**Background**

We build liquid chromatography systems and sell them to laboratories under our own name. We need a benchtop fraction collector to go with them. It drops the column's outflow into one place of a rack after another. Preparative users pool fractions in bottles, so a bottle stand belongs to it.

**Goals**

- Collect at least 100 fractions through funnels. Their tubing, 6.35 mm bore and 9.5 mm outside, leads to six bottles below, the largest 66 mm across and 148 mm tall.
- Also serve tube racks ten columns wide at 18.8 mm pitch.
- Reach of the nozzle relative to the rack: 180 mm across, 258 mm front to back, including a waste position.
- 0.2 kg payload at the nozzle, 400 mm/s top speed, one tube pitch in 0.15 s.
- Height adjustable by 70 mm for tall tubes. Anything worked by hand may need at most 10 N from one finger.
- Count drops. Send the flow to waste when power fails.

**Constraints**

- Volume: 1,500 a year. Works cost aim: 700 euros.
- Envelope with stand and tubing: 350 mm wide, 450 mm deep, 650 mm high at the highest setting.
- Mass: 12 kg with stand and empty bottles.
- Rack load: 60 N.
- Liquids: water, methanol and acetonitrile, up to 3 bar. Drips must be caught.
- Room temperature: 4 to 40 °C, since some units stand in cold rooms.
- Mains: 100 to 240 V. Safety to IEC 61010-1, including stability at 10 degrees of tilt.
- Connections: RS-232 on a 9-pin D-sub, and a ten-way signal terminal.

**Design reasoning**

**What has to move**

The first choice is whether the rack or the nozzle travels. A full rack is about 7 kg. One tube pitch in 0.15 s, half speeding up and half braking, needs 4 × 0.0188 / 0.15² = 3.3 m/s², so a moving rack asks 23 N and drags every funnel tube with it. A rack 240 mm deep that travels 258 mm also sweeps 498 mm, and I have 450. So the rack stands still. A crossbar runs front to back on two arms that reach forward from a rear tower, and a small head runs along the crossbar. I estimate 0.43 kg for the crossbar and 0.13 kg for the head. With the payload that is 0.76 kg, or 2.5 N.

The tubing's outside diameter sets the funnels. At 9.5 mm it needs more than that between neighbours, so the columns stand at 10.8 mm. Four polypropylene adapters of 4 by 8 cells give 128 places.

**Keeping a wide bar square**

The two Y rods stand 235 mm apart, and each carriage is only 42 mm long. Driven at one end, the bar would turn any drag at the far end into more than five times that force on the near bushes. Two motors would cure it, but they cost a second motor and driver. The cost aim decides for one NEMA 14 stepper with a shaft at both ends: one end carries the left pulley, and the other drives the right pulley through a coupling and a 5 mm cross shaft.

Twenty-tooth GT2 pulleys have a pitch radius of 6.37 mm, so 0.18 N m gives 28 N. I rate half, 14 N. The step needs 2.5 N, and the tubes drag with up to an estimated 2.6 N. Top speed is 10 turns a second.

The rods are 8 mm, held at both ends of each folded steel arm. With the head at one end, a rod carries about 5.4 N in mid-span and sags 5.4 × 370³ / (48 × 206,000 × 201) = 0.14 mm. A 6 mm rod would sag three times as much.

On the crossbar, a NEMA 11 stepper of 0.06 N m gives 9.4 N, rated 4.7. The head and payload need 0.33 × 3.3 = 1.1 N, plus 2.6 N of tube drag in the worst corner: 3.7 N. The head rides a 7 mm miniature rail behind the bar's front face. Its bracket comes round underneath, so the drive stays covered from splashes.

**Height by one finger**

The height changes only with the rack, so a third motor isn't worth its cost. A knob turns a shaft, two mitre gears and a nut on a fixed Tr 10 x 2 screw. That is 35 turns for 70 mm, which is slow but light. The tower weighs 45 N and I allow 25 N for guide friction. With friction of 0.15 the nut needs 70 × 0.0045 × 0.228 = 0.07 N m. I allow 0.1 N m with the gears, which is 8.3 N at a finger dimple 12 mm from the axis. The lead angle is 4 degrees and the friction angle near 9, so the screw holds without a brake.

A hand gripping the whole knob is the real danger. At 1 N m it would press nearly 1,000 N into a stop. Three disc springs therefore make a slip clutch, set for 0.4 N m and 0.5 at most. With the same friction, that limits the thrust to 0.5 / (0.0045 × 0.228) = 490 N. At the upper stop, a 3 mm plate under the screw spreads it over the 1.5 mm base.

The tower slides on two 10 mm rods in guides 90 mm long. The left rod is located, and the right one floats across, so the spacing of the guides can't jam them.

**Liquid, drips and drops**

The valve, a bought three-way solenoid with a PTFE body, sits on the head, right above the nozzle, so little liquid is left between switching and falling. Without current it opens to waste. An infrared beam between the crossbar's two end blocks passes under the nozzle over the whole X travel and counts drops.

At home the nozzle stands over a drained trough. The tub's floor, with a 5 mm rim round its opening, catches what runs down beside the funnels; right under them it has to be open for their tubing. Trough and tub are polypropylene, and a stainless panel lines the recess where the crossbar parks. Two pegs 230 mm apart locate the tub. Polypropylene grows 230 × 0.00015 × 20 = 0.7 mm from 20 to 40 °C, so one peg's hole is a slot, 1.2 mm longer each way.

**Leads that follow the motion**

A ten-way ribbon rolls on edge in a tray on the left arm, with an 11 mm radius. The valve's ribbon has its own tray behind the crossbar, apart from the belt. PTFE tubes hang in two nested loops from clamps on the right arm.

Mains stays low in the tower. The inlet and a 24 V, 25 W supply share an aluminium tray, closed by a flame-retardant hood, so a lead that comes loose outside the hood can't reach live metal.

**How it is made**

At 1,500 a year, the housings with recesses, ledges and bosses earn their moulds: ABS V0, with 2.5 mm walls (1.6 mm on the crossbar) and 0.6 degrees of draft. Frames change more easily and carry load, so they are laser-cut and folded, with clinch nuts instead of welding. Only the stand plate's corners are welded, so that its rim holds liquid. The carriages, lift guides and gear bracket are sawn from extruded aluminium and need only holes and seats. Motor and bearing block share one hole pattern, so both sides of the chassis get the same cut-outs there.

**Under the rack**

Bottles 148 mm tall set the stand's posts at 150 mm. The stand plate has a rim all round, 10 mm high. The necks of the tall bottles stand between the rails, with at least 15 mm free above them, so every bottle lifts over the rim. The collector rests on two angle rails, whose lips stop it sliding sideways. On each side an M4 screw goes down through the base and a 10 mm spacer, as high as the feet, into the rail.

**Putting it together**

The chassis comes first, with gears, motor, cross shaft, arms, guides, mains tray and board. It slides into the column from behind, the rods and screw go up from below, and all is screwed to the base. Then follow Y rods and belts, shell with console, rear cover, crossbar, and frame cover. The collector is set on its stand and screwed to the rails from above, before the tub goes in. In service the valve comes off with two screws, its fittings and one plug.

**Check against the brief**

- Fractions: met, 128. The ten tube columns span 169 mm, inside the X travel.
- Travel: met, 180 and 258 mm. Lift: met, 70 mm.
- Payload and step time: met by calculation on the front-to-back axis. On the crossbar the rated pull leaves only 1 N for friction, so that axis is to be tested. Top speed: to be tested, since both motors lose torque at 400 mm/s.
- Finger force: met by calculation at the knob, 8.3 N with the friction assumed above. Keys and mains switch are to be tested.
- Drop counting: to be tested. Waste without power: met.
- Envelope: met. 305 mm wide with tubing, 402 mm deep, 555 mm high when raised.
- Mass: met, 10.6 kg.
- Rack load: not shown yet. The tub's shoulders rest on the base's side walls, but the bending of the tub's 2.5 mm floor and of the 1 mm adapter plate under 60 N has to be worked out before release, with the polypropylene's creep at 40 °C.
- Drips: met. At the waste position they fall into the trough. Right under the funnels a leaking tube joint drips through the tub's opening onto the stand plate. From a flat plate that would run off to the bench; the 10 mm rim keeps it in.
- Bottles: met. The tallest ends 2 mm below the level of the rails.
- Pressure: met at the valve's limit of 3 bar, with no reserve.
- Solvents: met from the valve to the funnels. The trough's silicone drain hose is to be tested with acetonitrile. Missed on the outside: acetonitrile attacks the ABS covers, the acrylic lid and the display's acrylic window, so splashes there must be wiped off at once. I chose these plastics for their price, but the miss stays open, and the buyer has to decide before the moulds are ordered: is wiping enough, or may the covers cost more in flame-retardant polypropylene and the lid and window in toughened glass? Polypropylene grows more than ABS and is hard to glue, so the covers' screws would need more play, and the hold of the key overlay and window a test.
- Temperature: the tub's fit is met; the whole unit is to be tested.
- Mains range and connections: met. IEC 61010-1: to be tested. I estimate that the collector alone tips at 18 degrees with the rack out and the tower raised; the stand screwed under it adds depth and low weight.
- Cost: not costed. The single Y motor, hand lift and shared hole pattern serve it.

Some weak spots remain. If the collector only rested on its stand, a level push of about 10 N at the top might tip it in that same worst state. So it is screwed to the rails, and the stand's weight and depth hold it too. The plate's rear bend leaves the bench 4 mm ahead of its edge. I estimate 60 N of collector 86 mm ahead of that line, and 22 N of stand 178 mm ahead: it tips at (60 × 86 + 22 × 178) / 555 = 16 N, more than the 10 N of one finger, which is to be tested with a push. With all guide play nose-down, the head loses about 2 of its 4.2 mm over the funnels. The front rubber buffers use an estimated 1.4 of 1.5 mm in a full-speed overrun. That is too close for an estimate: the squeeze has to be worked out with the motor still pulling and the rubber at 40 °C. If it comes to more, the Y belt clamps must be shortened in front, where they would strike the idlers. There are no encoders, so a lost step shows only at the next homing.

design.py (build123d, millimetres) builds the pieces and their assembly, and ends with product, the parts list, where each made piece names the folder of its shop programs. Its other words: bodies: what moves as one, the first standing still; joins: how the copies of a body hold; joints: a tree, each at 0 in the pose drawn; holds_by: the pair that keeps a setting, or hand, or load; stops: copies that meet at the end of a range; couples: gears, screws, belts and cables; cables: drawn only; order: each copy with the way it comes from, and how far; show: about six seconds of the product at work; carries: the load of its use; yearly: how many are made in a year; spec: the ratings, loads, sizes and flows of such a product; drives: what moves each axis; tools: tool points with their payload. Part 1 of 4:

FILE: design.py
import math
from functools import cache

from build123d import *


# Benchtop X-Y fraction collector with funnel rack, on its bottle stand.
# Housings and frames are drawn on the product's datums (bench, middle of the stand plate); parts that repeat, on their own.

SIDES = (-1, 1)
X, Y, Z = Vector(1, 0, 0), Vector(0, 1, 0), Vector(0, 0, 1)
CUT, KEEP = Mode.SUBTRACT, Mode.INTERSECT
WALL, DRAFT = 2.5, 0.6  # moulded housings
CHAMFER = 0.4  # lead-in on shafts and seats
SHEET = 1.5  # folded steel; every inside bend radius is one thickness
CLEAR = {2: 2.4, 2.2: 2.6, 2.5: 2.9, 2.9: 3.4, 3: 3.4, 4: 4.5}  # clearance holes
PILOT = {2.2: 1.75, 2.9: 2.3, 3.9: 3.1}  # holes for thread-forming screws
CLINCH_HOLE, STANDOFF_HOLE, STUD_HOLE = 5.4, 4.2, 4  # self-clinching M4 nut, M3 standoff or nut, M4 stud
SINK_D, SMALL_SINK_D = 9, 4.5  # ISO 10642 M4 and M2

# Stand
STAND_W, STAND_L, STAND_T, STAND_R, STAND_RIM = 272, 364, 2, 4, 10  # the rim keeps in what drips through the tub
POST_D, POST_H, POST_X, POST_Y, POST_TAP = 12, 150, 121, 167, 14
SHELF_W, SHELF_H, SHELF_T, SHELF_X = 45, 16.5, 3, 136.5
SHELF_Z = STAND_T + POST_H
BOTTLE_250, BOTTLE_125 = (66, 148), (55, 117)  # media bottles with 33-430 necks
BOTTLES_250, BOTTLES_125 = [(-72, -123), (73, -42), (70, 62)], [(-4, -125), (68, -134), (-2, -50)]  # the tall necks stand between the rails, to lift over the rim

# Base
FOOT_D, FOOT_H, FOOT_SEAT, FOOT_X = 20, 10, 2.8, 115
FOOT_FRONT = -167  # the rear feet stand under the lift rods
BASE_Z = SHELF_Z + SHELF_T + FOOT_H
FLOOR_Z = BASE_Z + SHEET
BASE_X, BASE_FRONT, REAR, BASE_TOP = 130, -177, 166, 183
BASE_GAP_X, BASE_GAP_Y = 98, 44  # open between the rails, for the funnels' tubes
CAP_T, CAP_LEDGE, CAP_TONGUE = 3, 170.5, 19
PEG_D, PEG_TIP, PEG_CONE, CAP_LEAD = 8, 2.5, (183, 188), (2, 3.5)  # cones and chamfers lead the tub home from 3 aside
HOSE_OUT, GROMMET_HOLE = (-50, 70), 14  # the drain hose leaves through the base

# Rack
TUB_X, TUB_Y, TUB_TOP, TUB_R = 132.5, (-194.5, 45.5), 254, 5
SKIRT_X, SKIRT_Y, SKIRT_Z, FLUTE_PITCH, FLUTES = 126.5, (-191, 41), 171, 6, 41
TUB_WINDOW, TUB_RIM = ((-91, 91), (-131, 33)), 5  # the user's tubing drops through it from the funnels to the bottles
RIB_TOP, RIB_YS = 250, (-165, -75, 15)
KEY_RIB_TOP, KEY_RIB_Y = 253.5, -130  # lets the adapter plate lie one way round only
DECK_T, DECK_Z, DECK_X, DECK_Y = 1, 260, 129.4, (-191.4, 42.4)
FINGER_D, FINGER_Y = 20, -167
FUNNEL_W, FUNNEL_L, FUNNEL_H, FUNNEL_PITCH, FUNNEL_Y, FUNNELS = 44, 172, 29, 44.4, -43, 4
COLUMNS, ROWS, COLUMN_PITCH, ROW_PITCH, CELL = 4, 8, 10.8, 21.3, (9.4, 19.6)
SPIGOT_D, SPIGOT_L, SPIGOT_BORE = 7.2, 10, 4  # for tubing of 6.35 bore and 9.52 outside
FUNNEL_XS = [(k - (FUNNELS - 1) / 2) * FUNNEL_PITCH for k in range(FUNNELS)]
ROW_YS = [(k - (ROWS - 1) / 2) * ROW_PITCH for k in range(ROWS)]
FUNNEL_PEGS = (-3 * ROW_PITCH, 3 * ROW_PITCH)

# Tower
TOWER_X, TOWER_FRONT, TOWER_R = 137.4, 90, 4
STEP_X, STEP_FRONT, STEP_TOP = 133, 50, 259.5
RECESS_Y, RECESS_Z = 116, (287, 373.5)
ARM_WAY_X, ARM_WAY_TOP, FLANGE_WAY = (102, 131.5), 416, (93.5, 402, 410)
PANEL_X, PANEL_Z, PANEL_T = 122, (289, 372), 0.8
PANEL_SCREWS = [(s * 95, 323) for s in SIDES]  # behind the bar, and above the way of its cable tray into the buffers
PANEL_CLAMPS = [(x, 365) for x in (-95, -25, 45)]  # the tube clamps hold the panel's top
TROUGH_TOP, TROUGH_WALL, DRAIN = 286, 2, (100, 70)
HOOK_X, HOOK_Z, HOOK_HOLE, HOOK_DROP = 112, 282.5, 8, 2.5  # the trough lifts off two screws that are left standing
SOCKET_D, SOCKET_HEAD, SOCKET_NUT = 10, 13, (14, 5)  # M10 x 1

# Console: x across, s up the slope, n out of the face
SLOPE, CONSOLE_Z, CONSOLE_L, CONSOLE_DEEP, CONSOLE_X = 34, 439, 82, 14.5, 137
FACE = Plane((0, TOWER_FRONT, CONSOLE_Z), X, Z.rotate(Axis.X, SLOPE))
SEAM_Z = CONSOLE_Z - CONSOLE_DEEP / math.cos(math.radians(SLOPE))
CONSOLE_SCREWS, LEDGE_X = [(s * 129.5, up) for s in SIDES for up in (5.3, 75.6)], 124.5
LCD_AT, LCD_OPENING, LCD_LIT, WINDOW, WINDOW_T = (-43.5, 40.5), (151, 45.5), (130, 39), (155, 49.5), 1
LCD_BOARD, LCD_HOLES, LCD_DEEP = (180, 65), (176, 54), 8  # the usual 240 x 64 module with a T6963C controller
OVERLAY, OVERLAY_T, KEY_RIM = ((-133, 133), (2.5, 78)), 0.28, (2, 0.4)  # one wipe-clean membrane over the whole face; the keys' rims: wide, high
KEY_H, KEY_PLAY, ARROW_HOLE = 11, 1, 12
KEYS = [(94.5, 60, 16), (118, 60, 16), (94.5, 42, 16), (118, 42, 16), (106.25, 24, 39.5)]  # x, s, width
ARROWS = [(60.5, 56), (47, 42), (60.5, 28), (74, 42)]  # flat keys, marked by print alone
ARROW_PAD, ARROW_RELIEF = (60.5, 42), (46, 0.6)  # one shallow well under all four, over which the overlay lies free of adhesive
START_PITCH = 13.5  # the long key has three switches side by side
KEY_BOARD, KEY_PLUG, SWITCH_H, PCB = ((40, 126), (18, 65)), ARROW_PAD, 7, 1.6
# On 0.1 of solder the switches stand 0.05 under the overlay. An arrow key clicks after 0.3, at 2.5 to 3 N; if its switch stands 0.2 low, at 4 to 5 N.
KEY_BOARD_N = -OVERLAY_T - 0.15 - SWITCH_H
KEY_SCREWS = [(x, up) for x in (50.5, 81) for up in (22, 61)] + [(118, 33), (118, 51)]

# Lift: but for the knob, all is inside the tower
# The knob turns a nut through mitre gears, and the nut climbs a screw that stands fast on the base: 35 turns for the range.
# The lead angle of 4 degrees locks itself. The tower's 45 N and the guides' 25 N of friction ask 0.1 N m, or 8 N at the dimple.
LIFT_RANGE, LIFT_Y, LIFT_Z = 70, 137.5, 194
KNOB_D, KNOB_X, KNOB_RIBS, DIMPLE_D, DIMPLE_AT, KNOB_HUB = 40, (140, 148.5), 30, 11, 12, 16
# The knob drives through a slip clutch: three disc springs in series press its sleeve against a shoulder screw's head with 285 N.
# It slips at 0.4 N m (0.25 to 0.5), so at either stop the screw, its bearing and the base take 490 N at most, and a tooth 22 MPa.
CLUTCH_X, SHOULDER, SHOULDER_THREAD, SHOULDER_HEAD = 108, (6, 12), (5, 9.5, 2.4), (10, 4.5)  # ISO 7379; thread: size, length, neck
DISC, DISCS, DISC_FITTED = (12.5, 6.2, 0.5), 3, 0.6  # DIN 2093 B, 0.85 high when free
SLEEVE_D, SLEEVE_BORE, SLEEVE_FLANGE, SLEEVE_L = 11, 6.03, (13, 1.2), SHOULDER[1] - DISCS * DISC_FITTED
SLEEVE_X = CLUTCH_X + DISCS * DISC_FITTED
JACK_X, JACK_D, JACK_PITCH, JACK_L, JACK_FLATS = -79, 10, 2, 130, (6, 4.2)  # Tr 10 x 2; flats at its foot: across, long
JACK_PLATE, JACK_PLATE_T = (46, 40), 3  # spreads the screw's thrust over the base
MODULE, TEETH, BACKLASH, GEAR_D = 1, 24, 0.2, 24.8
GEAR_FACE, GEAR_BACK, GEAR_HUB, GEAR_CORE, HUB_D, HUB_BORE, PIN_D = (8, 13), 15, 24, 7.4, 14, 8, 3  # lengths are from the apex of the gears' cones
NUT_BEARING, NUT_SHOULDER, NUT_END, NUT_GROOVE = (15, 24, 5), (17.5, 16), 28.5, (14.3, 1.1)  # bearing 6802; groove for DIN 471
BRACKET_T, BRACKET_L, BRACKET_TAP, BRACKET_SEAT, BRACKET_RELIEF = 8, 35, 10, 23.98, (22, 0.5)  # the seat is N7
BRACKET_LEG, BRACKET_TOP = GEAR_HUB + 1 + BRACKET_T, NUT_SHOULDER[1] + BRACKET_T
BRACKET_SCREWS = [(-13, BRACKET_TOP - BRACKET_T / 2), (BRACKET_LEG - BRACKET_T / 2, BRACKET_TOP - BRACKET_T / 2), (BRACKET_LEG - BRACKET_T / 2, -5)]
SHIM, CIRCLIP_AT = (21, 15.1, 1), BRACKET_TOP + 1.2  # they take the pull when the collector is carried by its tower
SHAFT_D, SHAFT_ENDS, SHAFT_TAP, CLIP_GROOVE, SHAFT_BUSH_HOLE = 7.96, (JACK_X + GEAR_FACE[0], CLUTCH_X), 12, (6, 0.75), 10
PIN_X, CLIP_X = JACK_X + (GEAR_BACK + GEAR_HUB) / 2, JACK_X + BRACKET_LEG + 0.1
COLUMN_X, COLUMN_Y, COLUMN_WEB_TOP, COLUMN_TOP = 128, (113, 163), 281, 367.5
COLUMN_SCREWS = [(x, 104) for x in (-112, 0, 112)] + [(s * FOOT_X, 130) for s in SIDES]
ROD_X, ROD_Y, ROD_D, ROD_PLAY, ROD_FLOAT = 117, 154.5, 10, 0.1, 1.2  # the left rod is located; the right one floats across
GUIDE_Z, GUIDE_EAR, GUIDE_SCREW_Y, GUIDE_SCREW_PITCH, GUIDE_PIN_PITCH = (205, 295), (4, 133), 139.5, 56, 78
CHASSIS_X, CHASSIS_Y, CHASSIS_TOP, CHASSIS_LIP = 106, (RECESS_Y + WALL, REAR - 1), 420, 92
# Spring pins set the guides and the arms square on the chassis; with all play nose-down the head drops 2 of its 4.2 over the funnels.
PIN_L = 6

# Electrics in the tower
SUPPLY_AT, SUPPLY, SUPPLY_SCREWS = (-2, 246.5), (78, 51, 28), 55
INLET_AT, INLET_CUT, INLET_BEZEL = (71, 248), (27.5, 47.5), (31, 51.5)  # IEC 60320 C14
EARTH_AT, COVER_EARTH_AT, TAG_T, LOCK_T, NUT_T = (44, 276), (8, 222), 0.8, 0.9, 3.2
TRAY_X, TRAY_Z, TRAY_SCREWS = (-45, 91), (209.5, 284), [(-35, 277), (45, 219)]
INLET_TAB_X = INLET_AT[0] - INLET_CUT[0] / 2 - 4
# A hood shuts the supply's terminals, the inlet's tabs and the earth stud in the tray; the 24 V leads and the rear cover's earth leave by a notch.
HOOD_X, HOOD_WALL, HOOD_SCREWS, HOOD_NOTCH = 18, 1.5, [(12, 216.7), (12, 277)], (258, 7.5, 2.4)  # the notch's z, width and height
SUPPLY_HOLES = [(x, SUPPLY_AT[1]) for x in (SUPPLY_AT[0] - SUPPLY_SCREWS / 2, SUPPLY_AT[0] + SUPPLY_SCREWS / 2)]
BOARD_SIZE, BOARD_Z, STANDOFF_L = (170, 84), 330, 10
BOARD_HOLES = [(-80, -37), (-80, 37), (80, -25), (80, 37), (-24, -37)]  # seen from the rear; the third stands clear of the lead screw
BOARD_SCREWS = [(-u, BOARD_Z + v) for u, v in BOARD_HOLES]
DSUB_AT, DSUB_PITCH, SIGNAL_AT, SIGNAL_PITCH = (-12, 300), 25, (48, 300), 50  # D-sub 9; ten-way signal terminal
UNC_4, JACKPOST = (2.845, 0.635), (4.75, 4.8, 5)  # 4-40 UNC; a jackpost's flats, height and stud
TIE_Z, TIE_PITCH, TIE_SLOT = 338, 5, (1.6, 4.2)  # the serial and signal leads are tied to the rear cover
COVER_X, COVER_Z, COVER_T = 134.4, (184, 471), 1
COVER_SCREWS = [(s * 97.5, z) for s in SIDES for z in (200, 305, 410)]
VENT, VENT_PITCH, VENT_ROWS = (3, 22), 8, [(-14, SUPPLY_AT[1], 7), (0, 440, 20)]
# Sockets of the main board, on the product's x and z
PLUGS = {"power": (-62, 294), "motor": (-62, 366), "arm": (-32, 366), "home": (68, 366), "display": (6, 365), "keys": (46, 366), "serial": (-8, 294), "signal": (45, 294)}
TRIMMERS, TRIMMER_HOLE = {"contrast": (-12, 359), "drop": (42, 320)}, 5  # set through the rear cover

# Frame
FRAME_X, FRAME_Z, FRAME_REAR, NOSE, RAIL_Z = 133.2, (375.5, 418), 89.5, (-215.5, -220.1, -217.3), 404
NOSE_IN = -216
OPENING_X, OPENING_Y = 92, (-200, 72)
LID_X, LID_Y, LID_T, TAB_X, TAB_Y = 115, (-207, 76), 1.5, 47, -140
MARKS, MARK_PITCH, MARK_Z = 10, 18.8, 407
FRAME_SCREWS = [(s * 99.7, y) for s in SIDES for y in (-185, 30)]

# Y axis: inside the arms
Y_RANGE, DRIVE_Y, IDLER_Y, BELT_Z = 258, 139.5, -202.5, 399
ARM_Y, ARM_Z, ARM_FLANGE_X, ARM_TAB = (-212, 161.5), (376, 407), 95.2, (124, 390)
ARM_OUT = CHASSIS_X + SHEET
ARM_SCREWS, ARM_PINS = [(y, 358) for y in (129, 151)], [(DRIVE_Y, z) for z in (355, 414.5)]
BAR_ROD_X, BAR_ROD_Z, BAR_ROD_D = 117.5, 383.5, 8
SLED_X, SLED_Y, SLED_L, SLED_STEP, SLED_TOP = (110.5, 125), 87, 42, 119.5, 398
HANGER_HOLES, HANGER_Z, CLAMP_PITCH, CLAMP_X, CLAMP_T, CLAMP_TAP = (-17, -3), 393.5, 20, 122.2, 2, 7
BUFFER_D, BUFFER_BORE, BUFFER_FRONT, BUFFER_REAR = 12, 7.7, 17.5, 51  # sleeves of 80 Shore A end the overtravel before any hard parts meet
MOTOR_Y, MOTOR_X = (35, 34, 26, 3, 4, 22), (28, 32, 23, 2.5, 2.5, 20)  # NEMA 14 and 11: side, length, hole pitch, thread, its depth, shaft
MOTOR_PILOT, MOTOR_SHAFT, MOTOR_FLAT, MOTOR_TAIL = 22, 5, 2, 14
BLOCK_T, BLOCK_R, BEARING, BEARING_LIP = 10, 3, (5, 16, 5), 13
CROSS_SHAFT, CROSS_D, CROSS_FLAT_L = (-55.5, 126.5), 5, 10
PULLEY_TEETH, BELT_PITCH, BELT_W, BELT_IN, BELT_OUT, PULLEY_MID = 20, 2, 6, 0.254, 0.376, 11.5  # GT2
PULLEY_R = PULLEY_TEETH * BELT_PITCH / (2 * math.pi)
IDLER_W, Y_SPACER, X_SPACER = 8.5, 3, 10
BELT_X = ARM_OUT + Y_SPACER + IDLER_W / 2
Y_HOME, SWITCH_EAR, SWITCH_PEG, SWITCH_PEG_HOLE = 106, 6.5, (1.5, 1.3), 1.6  # a peg under its slot locates a home switch, and a screw through its ear holds it
# A ten-way high-flex ribbon stands on edge in a tray on the left arm, and rolls on a radius of 11 to a clamp on the left hanger.
RIBBON_T, RIBBON_W, RIBBON_GRIP, TRAY_WALL = 0.7, 6.4, 0.55, 1.5
WEAVE_D, WEAVE_PITCH, WEAVE_OFF = 3, 6, 2.6  # a ribbon's fixed end is woven round three pegs that stand off its tray's wall
RIBBON_TRAY_X, RIBBON_TRAY_Y, RIBBON_TOP, Y_WEAVE, Y_LOOP = (-123.5, -104.8), (-190, 88), 414.3, -30, -54
RIBBON_SCREWS = [(-99.7, y) for y in (-165, -60, 70)]
RIBBON_Y, RIBBON_CLAMP = 98, (18, 401.5, 2.4)  # where it turns down; the clamp's length, foot and thickness
RIBBON_CLAMP_SCREWS = [(RIBBON_Y + s * 5.8, 404.7) for s in SIDES]

# Crossbar
BAR_X, BAR_Y, BAR_Z, BAR_WALL, BACK_T = 133.2, (78.4, 103.6), (298, 328.4), 1.6, 2
UPRIGHT_X, UPRIGHT_TOP, BLOCK_Z = 118, 372.5, 293.8
LEFT_X, LEFT_FRONT, LEFT_TOP, RIGHT_X, RIGHT_FRONT, RIGHT_TOP = -99.7, 45.8, 331.3, 111.2, 61.5, (312, 316.3)
BEAM_Z, APERTURE, APERTURE_DRAFT, NOZZLE_Y = 298, 4, 4, 67.5
# Each end of the drop beam stands with its nose in a moulded aperture and its shoulder on the wall, and is screwed to a boss by its lug
SENSOR, SENSOR_NOSE, SENSOR_LUG, SENSOR_LUG_T = (5.5, 6, 4.2), (3.9, 1.3), 9.5, 2
SENSOR_XS = (LEFT_X - BAR_WALL - 0.45, RIGHT_X + BAR_WALL + 0.45)
SENSOR_SCREWS, SENSOR_SEAT = [(x + s * SENSOR_LUG, BEAM_Z) for s, x in zip(SIDES, SENSOR_XS)], NOZZLE_Y + SENSOR[1] / 2 - SENSOR_LUG_T
CHANNEL_T, CHANNEL_Y, CHANNEL_Z = 2, 82, (299.8, 326.3)
NECK_X, GUSSET = 120.1, 7  # the channel's left neck, and the corner of the cover that shuts it in
BAR_BOSSES, BLOCK_BOSSES = [(-121.3, 366), (129.9, 366)], [(s * 129.7, 296.9) for s in SIDES]
BAR_PEGS = [(s * 60, 307.5) for s in SIDES]
# No lead shares a room with the X drive. The emitter's and the home switch's lie in a duct between the cover's face, its lip and the channel;
# then all four cross the left block's floor, behind a kerb and under a flange of the back plate, and come out at the rear
KERB_TOP, DUCT_X, DUCT_ROOF, DUCT_FRONT, HOME_NOTCH = 299.2, (-124.5, -102), 300.2, 86.6, ((-84, -77.5), 302.6)
# X axis: inside the crossbar
X_RANGE, HEAD_X, X_Z, X_MOTOR, X_IDLER = 180, -88, 314.5, -116.5, 120.5
MOTOR_SPACER_T = 1  # keeps the motor's pilot 1 short of the face that the rail lies on
RAIL_L, RAIL_PITCH, RAIL_HOLES, RAIL_H = 218, 15, 15, 8
RAIL_X, RAIL_Y = HEAD_X + X_RANGE / 2, CHANNEL_Y + CHANNEL_T
RAIL_SCREWS = [RAIL_X + k * RAIL_PITCH for k in range(-6, 7, 2)]
BELT_Y = RAIL_Y + X_SPACER + IDLER_W / 2
X_HOME, FLAG_X, FLAG_Z = HEAD_X + 14, (10.5, 16.5), 302
# The idler's axle is a flush self-clinching stud in a plate that its pin keeps from turning; its nut is worked from the rear
IDLER_SLOT, IDLER_STUD, NUT_PLATE_W, NUT_PLATE_T, NUT_PLATE_PIN = 6, (3, 25), 12, 1.5, 6.5
# The junction board lies on the rear of the back plate under a cover of its own, and is plugged last.
LINK_SIZE, LINK_AT, LINK_HOLES, LINK_GAP, LINK_T = (26, 21), (-117.5, 318.5), ((10.3, 0), (-10, 7.3)), 1, 0.8
LINK_COVER_X, LINK_COVER_DEEP, LINK_WALL, LINK_COVER_SCREWS = -101.8, 6.3, 1.2, [(-129.7, 357.5), (-98.3, 323.5)]
CHIMNEY, LINK_WINDOW = (-122, 354), ((-130.5, -126.5), (337, 351))  # the arm's ribbon comes through the window, plug and all
LINK_PLUGS = {"arm": (6, 7.1, 180), "motor": (7.2, -7.1, 0), "home": (-0.2, -7.1, 0), "beam": (-8.1, -7.1, 0), "valve": (-7.4, -0.3, 270)}  # side entry, seen from the rear: place, turn
# The valve's ribbon rolls on a radius of 10 in a tray behind the back plate, apart from the belt; an arm of the belt clamp leads it.
LANE_X, LANE_Z, LANE_W, X_WEAVE, X_LOOP = (-100, 108), (296, 317.6), 4.5, -8, 15.5
LANE_SCREWS = [(x, 322.3) for x in (-85, 10, 100)]
LEAD_ARM_X, LEAD_ARM_Z = (-8, 0), (296.7, 300.7)

# Head: drawn about the nozzle's x
HEAD_T, HEAD_W, HEAD_FRONT, HEAD_BOTTOM, SHELF_TOP, SHELF_FRONT = 2, 18, 72.5, 293.2, 318, 55.5
HEAD_Y = RAIL_Y + RAIL_H
# The valve's ribbon is shut in a groove of a guide that lines the bracket, and ends in a plug on the coil's left flank
LEAD_X, LEAD_GROOVE, LEAD_GUIDE_T, LEAD_GUIDE_TOP, LEAD_GUIDE_SCREW = -7, (2, 1), 2, 330, (-1.5, 83.5)
HEADER, HEADER_AT, PLUG, PLUG_GRIP = (4.5, 5.9, 6), (-13, 13.5, 1.5), (3.3, 4.7, 5), 0.03  # JST PH, two ways; its mouth is placed from the valve's middle
VALVE_D, VALVE_Z, VALVE_FLAT, VALVE_BODY, VALVE_CAP, VALVE_COIL = 25.4, 342.5, 12, 13, 7, (22, 25.5)
CAP_SCREWS, CAP_SCREW_D = [(s * 3.8, s * 6.5) for s in SIDES], 2.5  # they hold the valve together
VALVE_SCREW_X, PLATE_TOP, PLATE_SLOT, PLATE_SCREWS = 7.5, 348, (6.4, 325, 335), [(s * 5, NOZZLE_Y - 8) for s in SIDES]
PLATE_Y = NOZZLE_Y - VALVE_BODY / 2 - VALVE_CAP
PORT_D, PORT_DEEP, FITTING_L = 6, 6, 6  # M6 flat-bottomed ports, all in the PTFE body; the waste port is on its left
ELBOW_W, ELBOW_AT, ELBOW_L = 8, 5, 12  # a swivel elbow turns the waste tube upward
NOZZLE_D, NOZZLE_BORE, NOZZLE_L, NOZZLE_TIP = 3.2, 1, 21, (2.2, 4)  # PTFE tube, held by a ferrule; its tip's diameter and taper

# Tubes: the sample's of 1 bore and the waste's of 1.5, which kink at radii of 8 and 13
# Five clamps squeeze them: three along the recess and two on the right arm. The last is the anchor of the loops, outside the head's reach.
SAMPLE_D, WASTE_D, TUBE_BEND, TUBE_PITCH, TUBE_SQUEEZE = 2, 2.5, 18, 8, 0.3
TUBE_CLAMP, TUBE_CLAMP_BOSS, ARM_CLAMPS = (8, 13.5, 3.6), (6, 5), [(y, 386) for y in (50, -41)]


# Features

WAYS = {"x": (X, Y, Z), "y": (Y, X, Z), "z": (Z, X, Y)}  # an axis, and the two that an outline across it is drawn in


def across(axis, at):
    return {"x": Plane.YZ.offset(at), "y": Plane.XZ.offset(-at), "z": Plane.XY.offset(at)}[axis]


def seat(at, way, x_dir=None):
    """The place at a point, with z along way."""
    return Plane(at, x_dir, way).location if x_dir else Plane(at, z_dir=way).location


def both(half, middle=0):
    return middle - half, middle + half


def sided(side, span):
    return sorted(side * v for v in span)


def rect(u, v, r=0):
    return [(u[0], v[0], r), (u[1], v[0], r), (u[1], v[1], r), (u[0], v[1], r)]


def grid(pitch_u, pitch_v, u=0, v=0):
    return [(a, b) for a in both(pitch_u / 2, u) for b in both(pitch_v / 2, v)]


def drawn(plane, outline):
    """A sketch through corners (u, v) or (u, v, radius)."""
    area = sum(a[0] * b[1] - b[0] * a[1] for a, b in zip(outline, [*outline[1:], outline[0]]))
    with BuildSketch(plane) as sketch:
        Polygon(*[c[:2] for c in outline[:: 1 if area > 0 else -1]], align=None)
        for u, v, radius in (c for c in outline if len(c) > 2 and c[2]):
            fillet(sketch.vertices().sort_by_distance((u, v, 0))[0], radius)
    return sketch.sketch


def prism(axis, outline, span, mode=Mode.ADD):
    extrude(drawn(across(axis, min(span)), outline), abs(span[1] - span[0]), WAYS[axis][0], mode=mode)


def block(xs, ys, zs, mode=Mode.ADD):
    prism("z", rect(xs, ys), zs, mode)


def drafted(axis, outline, span, mode=Mode.ADD, angle=DRAFT, blend=0):
    """A prism that has its outline at the first end of span and narrows toward the second, whose edges may be blended."""
    way, u, v = WAYS[axis]
    plane = Plane(way * span[0], u, way * math.copysign(1, span[1] - span[0]))
    flip = round(plane.y_dir.dot(v))
    with BuildPart() as upright:
        extrude(drawn(Plane.XY, [(c[0], c[1] * flip, *c[2:]) for c in outline]), abs(span[1] - span[0]), taper=angle)
        if blend:
            fillet(upright.edges().group_by(Axis.Z)[-1], blend)
    add(plane.location * upright.part, mode=mode)


def rounds(axis, centres, d, span, mode=Mode.ADD, angle=0):
    """Pins or bosses; with an angle they narrow toward the second end of span."""
    way, u, v = WAYS[axis]
    length, low = abs(span[1] - span[0]), (Align.CENTER, Align.CENTER, Align.MIN)
    with Locations(*[seat(way * span[0] + u * a + v * b, way * (span[1] - span[0]), u) for a, b in centres]):
        if angle:
            Cone(d / 2, d / 2 - length * math.tan(math.radians(angle)), length, align=low, mode=mode)
        else:
            Cylinder(d / 2, length, align=low, mode=mode)


def holes(axis, centres, d, span, angle=0):
    rounds(axis, centres, d, span, CUT, angle)


def slots(axis, centres, length, width, span, turn=0):
    with BuildSketch(across(axis, min(span))) as sketch:
        with Locations(*centres):
            SlotOverall(length, width, rotation=turn)
    extrude(sketch.sketch, abs(span[1] - span[0]), WAYS[axis][0], mode=CUT)


def fold(axis, path, t, span):
    """Sheet of thickness t, bent at right angles along a middle line."""
    points = [Vector(p) for p in path]
    runs = [(b - a).normalized() for a, b in zip(points, points[1:])]
    lefts = [Z.cross(run) * t / 2 for run in runs]
    shifts = [lefts[0], *(a + b for a, b in zip(lefts, lefts[1:])), lefts[-1]]
    turns = [0, *(round(a.cross(b).Z) for a, b in zip(runs, runs[1:])), 0]
    edge = lambda side: [((p + s * side).X, (p + s * side).Y, turn and (t if turn == side else 2 * t)) for p, s, turn in zip(points, shifts, turns)]
    prism(axis, edge(1) + edge(-1)[::-1], span)


def turned(profile, mode=Mode.ADD):
    """A body of revolution about z, from corners (radius, z)."""
    revolve(drawn(Plane.XZ, profile).faces(), Axis.Z, mode=mode)


def lean(depth, angle=DRAFT):
    return depth * math.tan(math.radians(angle))


def arrow(x, y, turn, size):
    corners = [Vector(u * size[0], v * size[1]).rotate(Axis.Z, turn) for u, v in ((-0.5, -0.5), (0.5, -0.5), (0, 0.5))]
    return [(x + c.X, y + c.Y) for c in corners]


def index_marks(z, span):
    """A sunk pointer over each column of the tube rack."""
    for k in range(MARKS):
        prism("y", arrow((k - (MARKS - 1) / 2) * MARK_PITCH, z, 180, (3, 2.5)), span, CUT)


# Stand

POSTS = grid(2 * POST_X, 2 * POST_Y)
HOLD_DOWNS = [(s * FOOT_X, 0) for s in SIDES]  # the collector is screwed to the rails here


def make_stand_plate():
    """Folded up all round; the corners are welded tight and ground round."""
    top = STAND_T + STAND_RIM
    with BuildPart() as room:
        block(both(STAND_W / 2 - STAND_T), both(STAND_L / 2 - STAND_T), (STAND_T, top + 5))
        fillet(room.edges().filter_by(Axis.Z) + room.edges().group_by(Axis.Z)[0], STAND_R - STAND_T)
    with BuildPart() as plate:
        block(both(STAND_W / 2), both(STAND_L / 2), (0, top))
        fillet(plate.edges().filter_by(Axis.Z) + plate.edges().group_by(Axis.Z)[0], STAND_R)
        add(room.part, mode=CUT)
        holes("z", POSTS, STUD_HOLE, (0, STAND_T))  # for flush studs
    return plate.part


def make_stand_post():
    with BuildPart() as post:
        rounds("z", [(0, 0)], POST_D, (0, POST_H))
        chamfer(post.edges().filter_by(GeomType.CIRCLE), CHAMFER)
        for end, way in ((0, 1), (POST_H, -1)):
            turned([(0, end), (2, end), (2, end + way * POST_TAP), (1.65, end + way * POST_TAP), (1.65, end + way * (POST_TAP + 3)), (0, end + way * (POST_TAP + 4))], CUT)
    return post.part


def make_stand_rail():
    edge = SHELF_X - POST_X
    with BuildPart() as rail:
        fold("y", [(edge - SHELF_W, SHELF_T / 2), (edge - SHELF_T / 2, SHELF_T / 2), (edge - SHELF_T / 2, SHELF_H)], SHELF_T, both(STAND_L / 2))
        fillet(rail.edges().filter_by(Axis.Z).group_by(Axis.X)[0] + rail.edges().filter_by(Axis.X).group_by(Axis.Z)[-1], STAND_R)
        with Locations(*[(0, y, SHELF_T) for y in both(POST_Y)]):
            CounterSinkHole(CLEAR[4] / 2, SINK_D / 2, counter_sink_angle=90)
        holes("z", [(FOOT_X - POST_X, 0)], 4, (0, SHELF_T))  # tapped for the collector's screw
    return rail.part


def make_bottle(d, h):
    r, neck, glass = d / 2, 15, 2
    with BuildPart() as bottle:
        turned([(0, 0), (r, 0, 7), (r, h - 27 - 0.3 * d, 0.33 * d), (neck, h - 25), (neck + 3, h - 23, 1), (neck + 3, h - 20.5, 1), (neck, h - 19),
                *[corner for z in (h - 14, h - 8) for corner in ((neck, z - 1.5), (neck + 1.7, z, 0.7), (neck, z + 1.5))], (neck, h, 1), (0, h)])
        turned([(0, 4), (r - glass, 2.5, 5), (r - glass, h - 28 - 0.3 * d, 0.3 * d), (neck - 3, h - 25), (neck - 3, h), (0, h)], CUT)
    return bottle.part


# Base and lift

JACK_KEY = rect(both(JACK_FLATS[0] / 2 + 0.3), both(JACK_D / 2 + 0.7), 2.5)  # keeps the lead screw from turning


def make_base():
    mid, thick = BASE_Z + SHEET / 2, (BASE_Z, FLOOR_Z)
    lip, end = BASE_X - SHEET / 2, REAR - 2 * SHEET
    with BuildPart() as base:
        fold("y", [(-lip, BASE_TOP), (-lip, mid), (lip, mid), (lip, BASE_TOP)], SHEET, (BASE_FRONT, end))
        fold("x", [(BASE_GAP_Y, mid), (REAR - SHEET / 2, mid), (REAR - SHEET / 2, BASE_TOP - 1)], SHEET, both(BASE_X - 4 * SHEET))
        prism("z", rect(both(BASE_GAP_X), (BASE_FRONT - 10, BASE_GAP_Y), 6), thick, CUT)
        holes("z", [(s * FOOT_X, FOOT_FRONT) for s in SIDES] + [(s * ROD_X, ROD_Y) for s in SIDES] + COLUMN_SCREWS, CLEAR[4], thick)
        prism("z", [(JACK_X + x, LIFT_Y + y, r) for x, y, r in JACK_KEY], thick, CUT)
        holes("z", [HOSE_OUT], GROMMET_HOLE, thick)
        holes("z", HOLD_DOWNS, CLEAR[4], thick)
    return base.part


def make_jack_plate():
    with BuildPart() as plate:
        prism("z", rect(*[both(size / 2) for size in JACK_PLATE], 4), (0, JACK_PLATE_T))
        prism("z", JACK_KEY, (0, JACK_PLATE_T), CUT)
    return plate.part


def rail_cap_skin(side):
    with BuildPart() as cap:
        front, upright, top = (BASE_FRONT - CAP_T, BASE_FRONT), (SKIRT_X + 0.5, BASE_X + 0.3), BASE_TOP - 0.5
        block((BASE_GAP_X, upright[1]), front, (BASE_Z, FLOOR_Z))
        drafted("z", rect((BASE_GAP_X, upright[1]), front), (FLOOR_Z, CAP_LEDGE))
        drafted("z", rect(upright, front), (FLOOR_Z, top))
        prism("y", [(upright[0], top - CAP_LEAD[1]), (upright[0] + CAP_LEAD[0], top), (upright[0], top)], front, CUT)
        block((BASE_GAP_X + 2, SKIRT_X), (BASE_FRONT - 1, BASE_FRONT + CAP_TONGUE), (FLOOR_Z, FLOOR_Z + WALL))
        rounds("z", [(FOOT_X, FOOT_FRONT)], PEG_D, (FLOOR_Z + WALL, PEG_CONE[0]), angle=2)  # locates the tub
        with Locations((FOOT_X, FOOT_FRONT, sum(PEG_CONE) / 2)):
            Cone(PEG_D / 2 - lean(PEG_CONE[0] - FLOOR_Z - WALL, 2), PEG_TIP / 2, PEG_CONE[1] - PEG_CONE[0])
        if side < 0:
            mirror(about=Plane.YZ, mode=Mode.REPLACE)
    return cap.part


def make_rail_cap(side):
    with BuildPart() as cap:
        add(rail_cap_skin(side))
        holes("z", [(side * FOOT_X, FOOT_FRONT)], PILOT[3.9] + 0.1, (FLOOR_Z, PEG_CONE[0]), DRAFT)
    return cap.part


def make_column():
    front, wall, low, high = COLUMN_Y[0] + SHEET / 2, COLUMN_X - SHEET / 2, FLOOR_Z + SHEET / 2, COLUMN_TOP - SHEET / 2
    foot = (FLOOR_Z, FLOOR_Z + SHEET)
    with BuildPart() as column:
        fold("z", [(-wall, COLUMN_Y[1]), (-wall, front), (wall, front), (wall, COLUMN_Y[1])], SHEET, (FLOOR_Z + 2 * SHEET, COLUMN_WEB_TOP))
        fold("x", [(COLUMN_Y[0] - 16, low), (front, low), (front, LIFT_Z)], SHEET, both(COLUMN_X - 8))
        for s in SIDES:
            fold("y", [(s * (CHASSIS_X + 2), low), (s * wall, low), (s * wall, COLUMN_TOP - 2 * SHEET)], SHEET, (COLUMN_Y[0] + 8, COLUMN_Y[1]))
            fold("y", [(s * wall, COLUMN_WEB_TOP), (s * wall, high), (s * (ROD_X - 5.8), high)], SHEET, (ROD_Y - 16, COLUMN_Y[1]))
        for d, span in ((ROD_D + ROD_PLAY, foot), (4 + ROD_PLAY, (COLUMN_TOP - SHEET, COLUMN_TOP))):  # the rods go up through the feet
            holes("z", [(-ROD_X, ROD_Y)], d, span)
            slots("z", [(ROD_X, ROD_Y)], d + ROD_FLOAT, d, span)
        holes("z", COLUMN_SCREWS, CLINCH_HOLE, foot)
        slots("x", [(LIFT_Y, LIFT_Z + LIFT_RANGE / 2)], LIFT_RANGE + KNOB_HUB + 3, KNOB_HUB + 2, (COLUMN_X - SHEET, COLUMN_X), 90)
    return column.part


GUIDE_SCREWS, GUIDE_PINS = [[(GUIDE_SCREW_Y, z) for z in both(pitch / 2, sum(GUIDE_Z) / 2)] for pitch in (GUIDE_SCREW_PITCH, GUIDE_PIN_PITCH)]
WEB_SCREWS = [(JACK_X + x, LIFT_Z + z) for x, z in BRACKET_SCREWS]


def make_chassis():
    front, back, wall = CHASSIS_Y[0] + SHEET / 2, CHASSIS_Y[1] - SHEET / 2, CHASSIS_X - SHEET / 2
    web, lips, sides = (CHASSIS_Y[0], CHASSIS_Y[0] + SHEET), (CHASSIS_Y[1] - SHEET, CHASSIS_Y[1]), both(CHASSIS_X)
    with BuildPart() as chassis:
        fold("z", [(-CHASSIS_LIP, back), (-wall, back), (-wall, front), (wall, front), (wall, back), (CHASSIS_LIP, back)], SHEET, (BASE_TOP + 1, CHASSIS_TOP))
        for s in SIDES:
            prism("x", [(LIFT_Y - 10, FLOOR_Z, 2), (LIFT_Y + 15, FLOOR_Z, 2), (LIFT_Y + 15, LIFT_Z), (LIFT_Y - 10, LIFT_Z)], sided(s, (CHASSIS_X - SHEET, CHASSIS_X)))  # lower stop
        holes("y", WEB_SCREWS, CLEAR[4], web)
        holes("y", PANEL_SCREWS + PANEL_CLAMPS + BOARD_SCREWS + TRAY_SCREWS + HOOD_SCREWS, STANDOFF_HOLE, web)
        holes("y", SUPPLY_HOLES, 8, web)  # for the heads of the supply's screws
        holes("y", [EARTH_AT], STUD_HOLE, web)
        holes("y", COVER_SCREWS, STANDOFF_HOLE, lips)
        holes("x", [(LIFT_Y, LIFT_Z)], SHAFT_BUSH_HOLE, (0, CHASSIS_X))
        holes("x", ARM_SCREWS + GUIDE_SCREWS, CLINCH_HOLE, sides)
        holes("x", ARM_PINS + GUIDE_PINS, PIN_D, sides)
        motor_holes(sides)
    return chassis.part


def make_mains_tray():
    """Carries the supply and the inlet, so that no mains lead goes to the rear cover, and keeps fingers out when the tower is raised."""
    front, rear, floor = CHASSIS_Y[0] + SHEET, CHASSIS_Y[1], TRAY_Z[0] + SHEET / 2
    left, right, tab = TRAY_X[0] + SHEET / 2, TRAY_X[1] - SHEET / 2, rear - SHEET / 2
    mid, plate = front + SHEET / 2, (front, front + SHEET)
    with BuildPart() as tray:
        fold("z", [(left, rear - 0.5), (left, mid), (right, mid), (right, tab), (INLET_TAB_X, tab)], SHEET, (TRAY_Z[0] + 2 * SHEET, TRAY_Z[1]))
        fold("x", [(mid, TRAY_Z[1]), (mid, floor), (rear - 0.5, floor)], SHEET, (TRAY_X[0] + 2 * SHEET, TRAY_X[1] - 2 * SHEET))
        prism("y", rect((EARTH_AT[0] - 8, EARTH_AT[0] + 22), (EARTH_AT[1] - 7, TRAY_Z[1] + 5), 2), plate, CUT)
        holes("y", SUPPLY_HOLES + TRAY_SCREWS + HOOD_SCREWS, CLEAR[3], plate)
        prism("y", rect(both(INLET_CUT[0] / 2, INLET_AT[0]), both(INLET_CUT[1] / 2, INLET_AT[1]), 1.5), (rear - SHEET, rear), CUT)
    return tray.part


TRAY_Y = CHASSIS_Y[0] + 2 * SHEET
HOOD_Y, HOOD_Z = (TRAY_Y - SHEET + 0.2, CHASSIS_Y[1] - 0.5), (TRAY_Z[0] + SHEET + 0.2, TRAY_Z[1] + 0.7 + HOOD_WALL)


def hood_skin():
    with BuildPart() as hood:
        drafted("y", rect((HOOD_X, TRAY_X[1]), HOOD_Z), HOOD_Y)
        for x, z in HOOD_SCREWS:
            prism("y", rect((x - 4, HOOD_X + 1), both(3.7, z), 0.5), (HOOD_Y[0], TRAY_Y + HOOD_WALL))
    return hood.part


def make_mains_hood():
    """A roof, a left wall that straddles the supply, and a rear wall that meets the tray's tab."""
    w, roof, far, left = HOOD_WALL, HOOD_Z[1] - HOOD_WALL, TRAY_X[1] + 5, (0, HOOD_X + 5)
    case, (notch_z, notch_w, notch_h) = TRAY_Y + SUPPLY[2] + 0.3, HOOD_NOTCH
    with BuildPart() as hood:
        add(hood_skin())
        drafted("y", rect((HOOD_X + w, far), (TRAY_Z[0] - 5, roof), 0.8), (HOOD_Y[0], HOOD_Y[1] - w), CUT)
        block((INLET_TAB_X - 0.3, far), (HOOD_Y[1] - w, HOOD_Y[1]), (TRAY_Z[0], roof - lean(HOOD_Y[1] - w - HOOD_Y[0])), CUT)
        prism("x", [(HOOD_Y[0], TRAY_Z[0]), (TRAY_Y + 3, TRAY_Z[0]), (TRAY_Y, HOOD_Z[0] + SHEET), (TRAY_Y, roof - 0.3), (HOOD_Y[0], roof - 0.3)], left, CUT)  # stands on the tray
        drafted("y", rect(left, both(SUPPLY[1] / 2 + 0.55, SUPPLY_AT[1])), (TRAY_Y, case), CUT)
        block(left, (case, case + notch_h), both(notch_w / 2, notch_z), CUT)
        holes("y", HOOD_SCREWS, CLEAR[3], (TRAY_Y, TRAY_Y + w))
    return hood.part


def motor_holes(span, middle=MOTOR_PILOT + 0.2):
    holes("x", [(DRIVE_Y, BELT_Z)], middle, span)
    holes("x", grid(MOTOR_Y[2], MOTOR_Y[2], DRIVE_Y, BELT_Z), CLEAR[3], span)


GUIDE_SECTION = [(CHASSIS_X - ROD_X, GUIDE_EAR[1] - ROD_Y, 0.5), (CHASSIS_X - ROD_X + GUIDE_EAR[0], GUIDE_EAR[1] - ROD_Y, 0.5),
                 (CHASSIS_X - ROD_X + GUIDE_EAR[0], -8.5, 1), (8.5, -8.5, 6), (8.5, 8.5, 6), (CHASSIS_X - ROD_X, 8.5, 3)]


def make_lift_guide():
    half = (GUIDE_Z[1] - GUIDE_Z[0]) / 2
    with BuildPart() as guide:
        prism("z", GUIDE_SECTION, both(half))
        holes("z", [(0, 0)], ROD_D + 2, both(half))
        for pitch, d in ((GUIDE_SCREW_PITCH, CLEAR[4]), (GUIDE_PIN_PITCH, PIN_D)):
            holes("x", [(GUIDE_SCREW_Y - ROD_Y, z) for z in both(pitch / 2)], d, (CHASSIS_X - ROD_X, 0))
    return guide.part


def make_lift_shaft():
    with BuildPart() as shaft:
        rounds("z", [(0, 0)], SHAFT_D, SHAFT_ENDS)
        chamfer(shaft.edges().filter_by(GeomType.CIRCLE), CHAMFER)
        turned(rect((CLIP_GROOVE[0] / 2, SHAFT_D), (CLIP_X, CLIP_X + CLIP_GROOVE[1])), CUT)
        holes("x", [(0, PIN_X)], PIN_D, both(SHAFT_D))
        r, core, floor = SHOULDER_THREAD[0] / 2, 2.1, CLUTCH_X - SHAFT_TAP
        turned([(0, CLUTCH_X), (r, CLUTCH_X), (r, floor), (core, floor), (core, floor - 3), (0, floor - 4.2)], CUT)
    return shaft.part


def make_clutch_sleeve():
    r, bore, (flange, t) = SLEEVE_D / 2, SLEEVE_BORE / 2, SLEEVE_FLANGE
    with BuildPart() as sleeve:  # knurled for the knob
        turned([(bore, 0), (flange / 2, 0), (flange / 2, t), (r, t), (r, SLEEVE_L - CHAMFER), (r - CHAMFER, SLEEVE_L), (bore, SLEEVE_L)])
    return sleeve.part


@cache
def mitre_wheel():
    """Spherical involute teeth on their back. The origin is the apex of the cones."""
    pitch, slant = math.radians(45), MODULE * TEETH / math.sqrt(2)
    base = math.asin(math.sin(pitch) * math.cos(math.radians(20)))
    root, tip = pitch - math.atan(1.25 * MODULE / slant), pitch + math.atan(MODULE / slant)
    involute = lambda cone: math.acos(min(math.cos(cone) / math.cos(base), 1)) / math.sin(base) - math.acos(min(math.tan(base) / math.tan(cone), 1))
    half = lambda cone: (math.pi * MODULE - BACKLASH) / (2 * MODULE * TEETH) + involute(pitch) - involute(cone)
    flank = [base + (tip - base) * (k / 4) ** 1.5 for k in range(5)]
    with BuildPart() as wheel:
        for z in GEAR_FACE:
            point = lambda cone, angle: (z * math.tan(cone) * math.cos(angle), z * math.tan(cone) * math.sin(angle))
            with BuildSketch(across("z", z)):
                with BuildLine():
                    for at in (2 * math.pi * k / TEETH for k in range(TEETH)):
                        for s in SIDES:
                            Line(point(root, at + s * half(base)), point(base, at + s * half(base)))
                            Spline(*[point(cone, at + s * half(cone)) for cone in flank])
                        ThreePointArc(*[point(tip, at + s * half(tip)) for s in (-1, 0, 1)])
                        ThreePointArc(*[point(root, at + a) for a in (half(base), math.pi / TEETH, 2 * math.pi / TEETH - half(base))])
                make_face()
        loft(ruled=True)
        rounds("z", [(0, 0)], GEAR_D + 1, (GEAR_FACE[1], GEAR_BACK))
        rounds("z", [(0, 0)], GEAR_D, (GEAR_BACK, 0), KEEP, 1)
    return wheel.part


def knob_gear_moulding():
    hub, deep = HUB_D / 2, 3.2
    with BuildPart() as gear:
        add(mitre_wheel())
        turned([(hub, GEAR_BACK), (hub + 0.1, GEAR_BACK - deep), (hub + 0.8, GEAR_BACK - deep), (hub + deep, GEAR_BACK)], CUT)  # cored out behind the teeth
        rounds("z", [(0, 0)], HUB_D, (GEAR_BACK, GEAR_HUB), angle=DRAFT)
        holes("z", [(0, 0)], GEAR_CORE, (GEAR_HUB, GEAR_FACE[0]), DRAFT)
    return gear.part


def make_knob_gear():
    with BuildPart() as gear:
        add(knob_gear_moulding())
        holes("z", [(0, 0)], HUB_BORE, (GEAR_FACE[0], GEAR_HUB))
        holes("x", [(0, PIN_X - JACK_X)], PIN_D, both(HUB_D))
    return gear.part


def nut_gear_skin():
    with BuildPart() as wheel:  # cored out clear of the screw; the thread lies in the hub
        add(mitre_wheel())
        holes("z", [(0, 0)], JACK_D + 1, (GEAR_FACE[0], GEAR_BACK), DRAFT)
    return wheel.part


def nut_gear_moulding():
    with BuildPart() as gear:
        add(nut_gear_skin())
        rounds("z", [(0, 0)], NUT_SHOULDER[0], (GEAR_BACK, NUT_SHOULDER[1]))
        rounds("z", [(0, 0)], NUT_BEARING[0] + 0.8, (GEAR_BACK, NUT_END), angle=DRAFT)
        holes("z", [(0, 0)], GEAR_CORE, (NUT_END, GEAR_BACK), DRAFT)
    return gear.part

def make_nut_gear():
    r, stock, groove = NUT_BEARING[0] / 2, NUT_SHOULDER[0] / 2, (CIRCLIP_AT + 1 - NUT_GROOVE[1], CIRCLIP_AT + 1)
    with BuildPart() as gear:  # its hub is turned and its thread tapped in one chucking
        add(nut_gear_moulding())
        turned([(r, NUT_SHOULDER[1]), (stock, NUT_SHOULDER[1]), (stock, NUT_END), (r - CHAMFER, NUT_END), (r, NUT_END - CHAMFER)], CUT)
        turned(rect((NUT_GROOVE[0] / 2, stock), groove), CUT)
        holes("z", [(0, 0)], JACK_D, (GEAR_BACK, NUT_END))
    return gear.part


BRACKET_SECTION = [(-18, BRACKET_TOP - BRACKET_T, 0.5), (BRACKET_LEG - BRACKET_T, BRACKET_TOP - BRACKET_T, 2), (BRACKET_LEG - BRACKET_T, -9.5, 0.5),
                   (BRACKET_LEG, -9.5, 0.5), (BRACKET_LEG, BRACKET_TOP, 1), (-18, BRACKET_TOP, 0.5)]


def make_gear_bracket():
    """Holds both gears, so that their mesh depends on no other piece. The origin is the apex of their cones."""
    under, end = BRACKET_TOP - BRACKET_T, -BRACKET_L / 2
    r, floor, relief = BRACKET_SEAT / 2, under + NUT_BEARING[2], BRACKET_RELIEF[0] / 2
    with BuildPart() as bracket:
        prism("y", BRACKET_SECTION, both(BRACKET_L / 2))
        turned([(0, under), (r + CHAMFER, under), (r, under + CHAMFER), (r, floor), (relief, floor), (relief, floor + BRACKET_RELIEF[1]), (0, floor + BRACKET_RELIEF[1])], CUT)
        holes("z", [(0, 0)], NUT_BEARING[0] + 1, (under, BRACKET_TOP))
        holes("x", [(0, 0)], SHAFT_BUSH_HOLE, (0, BRACKET_LEG))
        holes("y", BRACKET_SCREWS, 4, (end, end + BRACKET_TAP))
        holes("y", BRACKET_SCREWS, 3.3, (end, end + BRACKET_TAP + 2))
    return bracket.part


def make_ring(outside, bore, length):
    with BuildPart() as ring:
        turned(rect((bore / 2, outside / 2), (0, length)))
    return ring.part


KNOB_T, HUB_L = KNOB_X[1] - KNOB_X[0], KNOB_X[0] - SLEEVE_X - SLEEVE_FLANGE[1]
DIMPLE_R, DIMPLE_DEEP, KNOB_BORE, KNOB_CORE, KNOB_SEAT = 6.5, 3, SLEEVE_D - 0.03, 10.4, 15


def knob_skin():
    with BuildPart() as knob:
        rounds("z", [(0, 0)], KNOB_D, (0, KNOB_T), angle=2)
        fillet(knob.edges().group_by(Axis.Z)[-1], 1)
        with PolarLocations(KNOB_D / 2 + 0.2, KNOB_RIBS):
            Cone(0.75, 1.15, KNOB_T, align=(Align.CENTER, Align.CENTER, Align.MIN), mode=CUT)
        with Locations(seat((0, -DIMPLE_AT, KNOB_T + DIMPLE_R - DIMPLE_DEEP), X)):
            Sphere(DIMPLE_R, mode=CUT)
    return knob.part


def knob_moulding():
    roof = KNOB_T - WALL
    with BuildPart() as room:
        rounds("z", [(0, 0)], KNOB_D - 2 * WALL, (0, roof), angle=2)
        fillet(room.edges().group_by(Axis.Z)[-1], 0.8)
        rounds("z", [(0, -DIMPLE_AT)], DIMPLE_D + 3, (roof, roof - DIMPLE_DEEP + 0.7), CUT, 45)
    with BuildPart() as knob:
        add(knob_skin())
        add(room.part, mode=CUT)
        rounds("z", [(0, 0)], KNOB_HUB - 0.2, (roof, -HUB_L), angle=DRAFT)
        holes("z", [(0, 0)], KNOB_CORE, (-HUB_L, roof), DRAFT)
        holes("z", [(0, 0)], KNOB_BORE + 2 * CHAMFER, (-HUB_L, 1 - HUB_L), 45)
    return knob.part


def make_knob():
    floor = KNOB_SEAT - HUB_L
    with BuildPart() as knob:
        add(knob_moulding())
        turned([(0, -HUB_L), (KNOB_BORE / 2, -HUB_L), (KNOB_BORE / 2, floor), (0, floor + 0.3 * KNOB_BORE)], CUT)  # reamed; pressed on the sleeve's knurl, up to its flange
    return knob.part


# Tower

def seam(y):
    return SEAM_Z + lean(y - TOWER_FRONT, SLOPE)


def tower_plan(half, front, r, rear=REAR):
    near = half - lean(REAR - front)
    return [(-near, front, r), (near, front, r), (half + lean(rear - REAR), rear), (-half - lean(rear - REAR), rear)]


def tower_body(inset, under=0):
    """The tower's outer body, or the room that lies inset from it."""
    front, recess, drop = TOWER_FRONT + inset, RECESS_Y + inset, inset / math.cos(math.radians(SLOPE))
    fall = lean(RECESS_Y - TOWER_FRONT)
    sole = lambda y: BASE_TOP + lean(REAR - y) - under
    with BuildPart() as step:
        prism("x", [(STEP_FRONT, sole(STEP_FRONT)), (front + 1, sole(front + 1)), (front + 1, STEP_TOP - inset), (STEP_FRONT, STEP_TOP - inset - lean(front + 1 - STEP_FRONT))], both(TOWER_X))
        prism("z", tower_plan(STEP_X + lean(REAR - TOWER_FRONT) - inset, STEP_FRONT + inset, TOWER_R - inset), (0, STEP_TOP), KEEP)
    with BuildPart() as tower:
        prism("x", [(REAR, sole(REAR)), (front, sole(front)), (front, RECESS_Z[0] - inset), (recess, RECESS_Z[0] + fall - inset),
                    (recess, RECESS_Z[1] - fall + inset), (front, RECESS_Z[1] + inset), (front, seam(front) - drop), (REAR, seam(REAR) - drop)], both(TOWER_X + 1))
        prism("z", tower_plan(TOWER_X - inset, front, TOWER_R - inset), (0, 2 * CONSOLE_Z), KEEP)
        add(step.part)
    return tower.part


@cache
def tower_skin():
    with BuildPart() as skin:
        add(tower_body(0))
        for s in SIDES:
            way = [(ARM_WAY_X[0], RECESS_Z[1] - 5), (ARM_WAY_X[1], RECESS_Z[1] - 5), (ARM_WAY_X[1], ARM_WAY_TOP), (ARM_WAY_X[0], ARM_WAY_TOP),
                   (ARM_WAY_X[0], FLANGE_WAY[2]), (FLANGE_WAY[0], FLANGE_WAY[2]), (FLANGE_WAY[0], FLANGE_WAY[1]), (ARM_WAY_X[0], FLANGE_WAY[1])]
            drafted("y", [(s * x, z) for x, z in way], (TOWER_FRONT - 1, RECESS_Y - 6), CUT)
    return skin.part


@cache
def tower_moulding():
    inner = TOWER_FRONT + WALL
    with BuildPart() as shell:
        add(tower_skin())
        add(tower_body(WALL, 5), mode=CUT)
        prism("z", tower_plan(LEDGE_X + lean(REAR - inner), inner, 0), (ARM_WAY_TOP + 1, 2 * CONSOLE_Z), CUT)  # leaves a ledge for the console
        block(both(TOWER_X - WALL), (REAR - 1.4, REAR), (CONSOLE_Z, 2 * CONSOLE_Z), CUT)
        hooks = [(s * HOOK_X, HOOK_Z) for s in SIDES]
        rounds("y", hooks, 6, (inner, inner + 6), angle=DRAFT)
        holes("y", hooks, PILOT[2.9], (TOWER_FRONT, inner + 6))
        holes("y", PANEL_SCREWS + PANEL_CLAMPS, CLEAR[3], (RECESS_Y, RECESS_Y + WALL))
    return shell.part


DRAIN_SEAT = Plane((*DRAIN, STEP_TOP - lean(TOWER_FRONT + 1 - DRAIN[1])), X, Z.rotate(Axis.X, DRAFT))  # on the step's drafted top


def make_tower_shell():
    with BuildPart() as shell:
        add(tower_moulding())
        holes("x", [(LIFT_Y, LIFT_Z)], KNOB_HUB + 1, (BASE_X, TOWER_X))
        with Locations(DRAIN_SEAT):
            CounterSinkHole(SOCKET_D / 2 + 0.1, SOCKET_HEAD / 2, 2 * WALL, 90)
        with Locations(*[FACE.location * Pos(x, up, -CONSOLE_DEEP) for x, up in CONSOLE_SCREWS]):
            Cylinder(CLEAR[2.2] / 2, 4 * WALL, mode=CUT)
    return shell.part


def make_splash_panel():
    thick = (RECESS_Y - PANEL_T, RECESS_Y)
    with BuildPart() as panel:
        prism("y", rect(both(PANEL_X), PANEL_Z, 2), thick)
        holes("y", PANEL_SCREWS + PANEL_CLAMPS, CLEAR[3], thick)
    return panel.part


def make_rear_cover():
    thick = (REAR - COVER_T, REAR)
    with BuildPart() as cover:
        prism("y", rect(both(COVER_X), COVER_Z, 2), thick)
        holes("y", COVER_SCREWS + SIGNAL_SCREWS, CLEAR[3], thick)
        holes("y", JACKPOSTS, 3.05, thick)
        slots("y", [(u, z) for x, z in TIES for u in both(TIE_PITCH / 2, x)], TIE_SLOT[1], TIE_SLOT[0], thick, 90)
        holes("y", [COVER_EARTH_AT], STUD_HOLE, thick)
        holes("y", TRIMMERS.values(), TRIMMER_HOLE, thick)
        prism("y", rect(*[both(size / 2 + 0.8, at) for size, at in zip(INLET_BEZEL, INLET_AT)], 2), thick, CUT)
        prism("y", d_shell(*DSUB_AT, 0.8), thick, CUT)
        prism("y", rect(both(19.5, SIGNAL_AT[0]), both(6.5, SIGNAL_AT[1]), 1), thick, CUT)
        slots("y", [(x + (k - (count - 1) / 2) * VENT_PITCH, z) for x, z, count in VENT_ROWS for k in range(count)], VENT[1], VENT[0], thick, 90)
    return cover.part


JACKPOSTS, SIGNAL_SCREWS = [[(x, at[1]) for x in both(pitch / 2, at[0])] for at, pitch in ((DSUB_AT, DSUB_PITCH), (SIGNAL_AT, SIGNAL_PITCH))]
TIES = [(x, TIE_Z) for x, z in (DSUB_AT, SIGNAL_AT)]


def d_shell(u, v, play=0):
    return [(u + s * (half + play), v + up * (4.2 + play), 2) for s, half, up in ((-1, 7.5, -1), (1, 7.5, -1), (1, 9, 1), (-1, 9, 1))]


TROUGH_Y, TROUGH_Z = (STEP_FRONT + 0.5, TOWER_FRONT - 0.1), STEP_TOP


def trough_skin():
    with BuildPart() as trough:
        drafted("z", rect(both(STEP_X), TROUGH_Y, TOWER_R), (TROUGH_TOP, TROUGH_Z), blend=1)
        rounds("z", [DRAIN], 7, (TROUGH_Z, TROUGH_Z - HOOK_DROP + 0.3))  # spout
    return trough.part


def trough_moulding():
    w = TROUGH_WALL
    with BuildPart() as trough:
        add(trough_skin())
        drafted("z", rect(both(STEP_X - w), (TROUGH_Y[0] + w, TROUGH_Y[1] - w), TOWER_R - w), (TROUGH_TOP, TROUGH_Z + w), CUT, blend=0.8)
        holes("z", [DRAIN], 4.6, (TROUGH_Z + w, TROUGH_Z - HOOK_DROP), DRAFT)
        for s in SIDES:  # the screw's head meets this rib when it is in line with its hole, and slides out along it
            drafted("z", rect(both(0.9, s * HOOK_X), (TROUGH_Y[1] - w - 3.2, TROUGH_Y[1] - 1)), (TROUGH_Z + w, HOOK_Z - HOOK_DROP - HOOK_HOLE / 2 + 1))
    return trough.part


def make_drain_trough():
    with BuildPart() as trough:
        add(trough_moulding())
        holes("y", [(s * HOOK_X, HOOK_Z - HOOK_DROP) for s in SIDES], HOOK_HOLE, (TOWER_FRONT - 7, TOWER_FRONT))
    return trough.part


# Console, drawn on its face

def console_body(inset):
    nose = -lean(CONSOLE_DEEP, SLOPE)
    shift = inset / math.cos(math.radians(SLOPE))
    with BuildPart() as body:
        prism("x", [(nose + shift, -CONSOLE_DEEP), (shift - lean(inset, SLOPE), -inset), (CONSOLE_L - inset - 0.5, -inset), (CONSOLE_L - inset, -CONSOLE_DEEP)], both(CONSOLE_X))
        prism("y", [(s * (CONSOLE_X - inset - lean(CONSOLE_DEEP + n, 1.5)), n) for s, n in ((-1, -CONSOLE_DEEP), (1, -CONSOLE_DEEP), (1, 0), (-1, 0))], both(2 * CONSOLE_L), KEEP)
        fillet(body.edges() - body.faces().sort_by(Axis.Z)[0].edges(), 0.8 if inset else 2)
    return body.part


def key_outlines(play):
    return [rect(both(w / 2 + play, x), both(KEY_H / 2 + play, up), 1 + max(play, 0)) for x, up, w in KEYS]
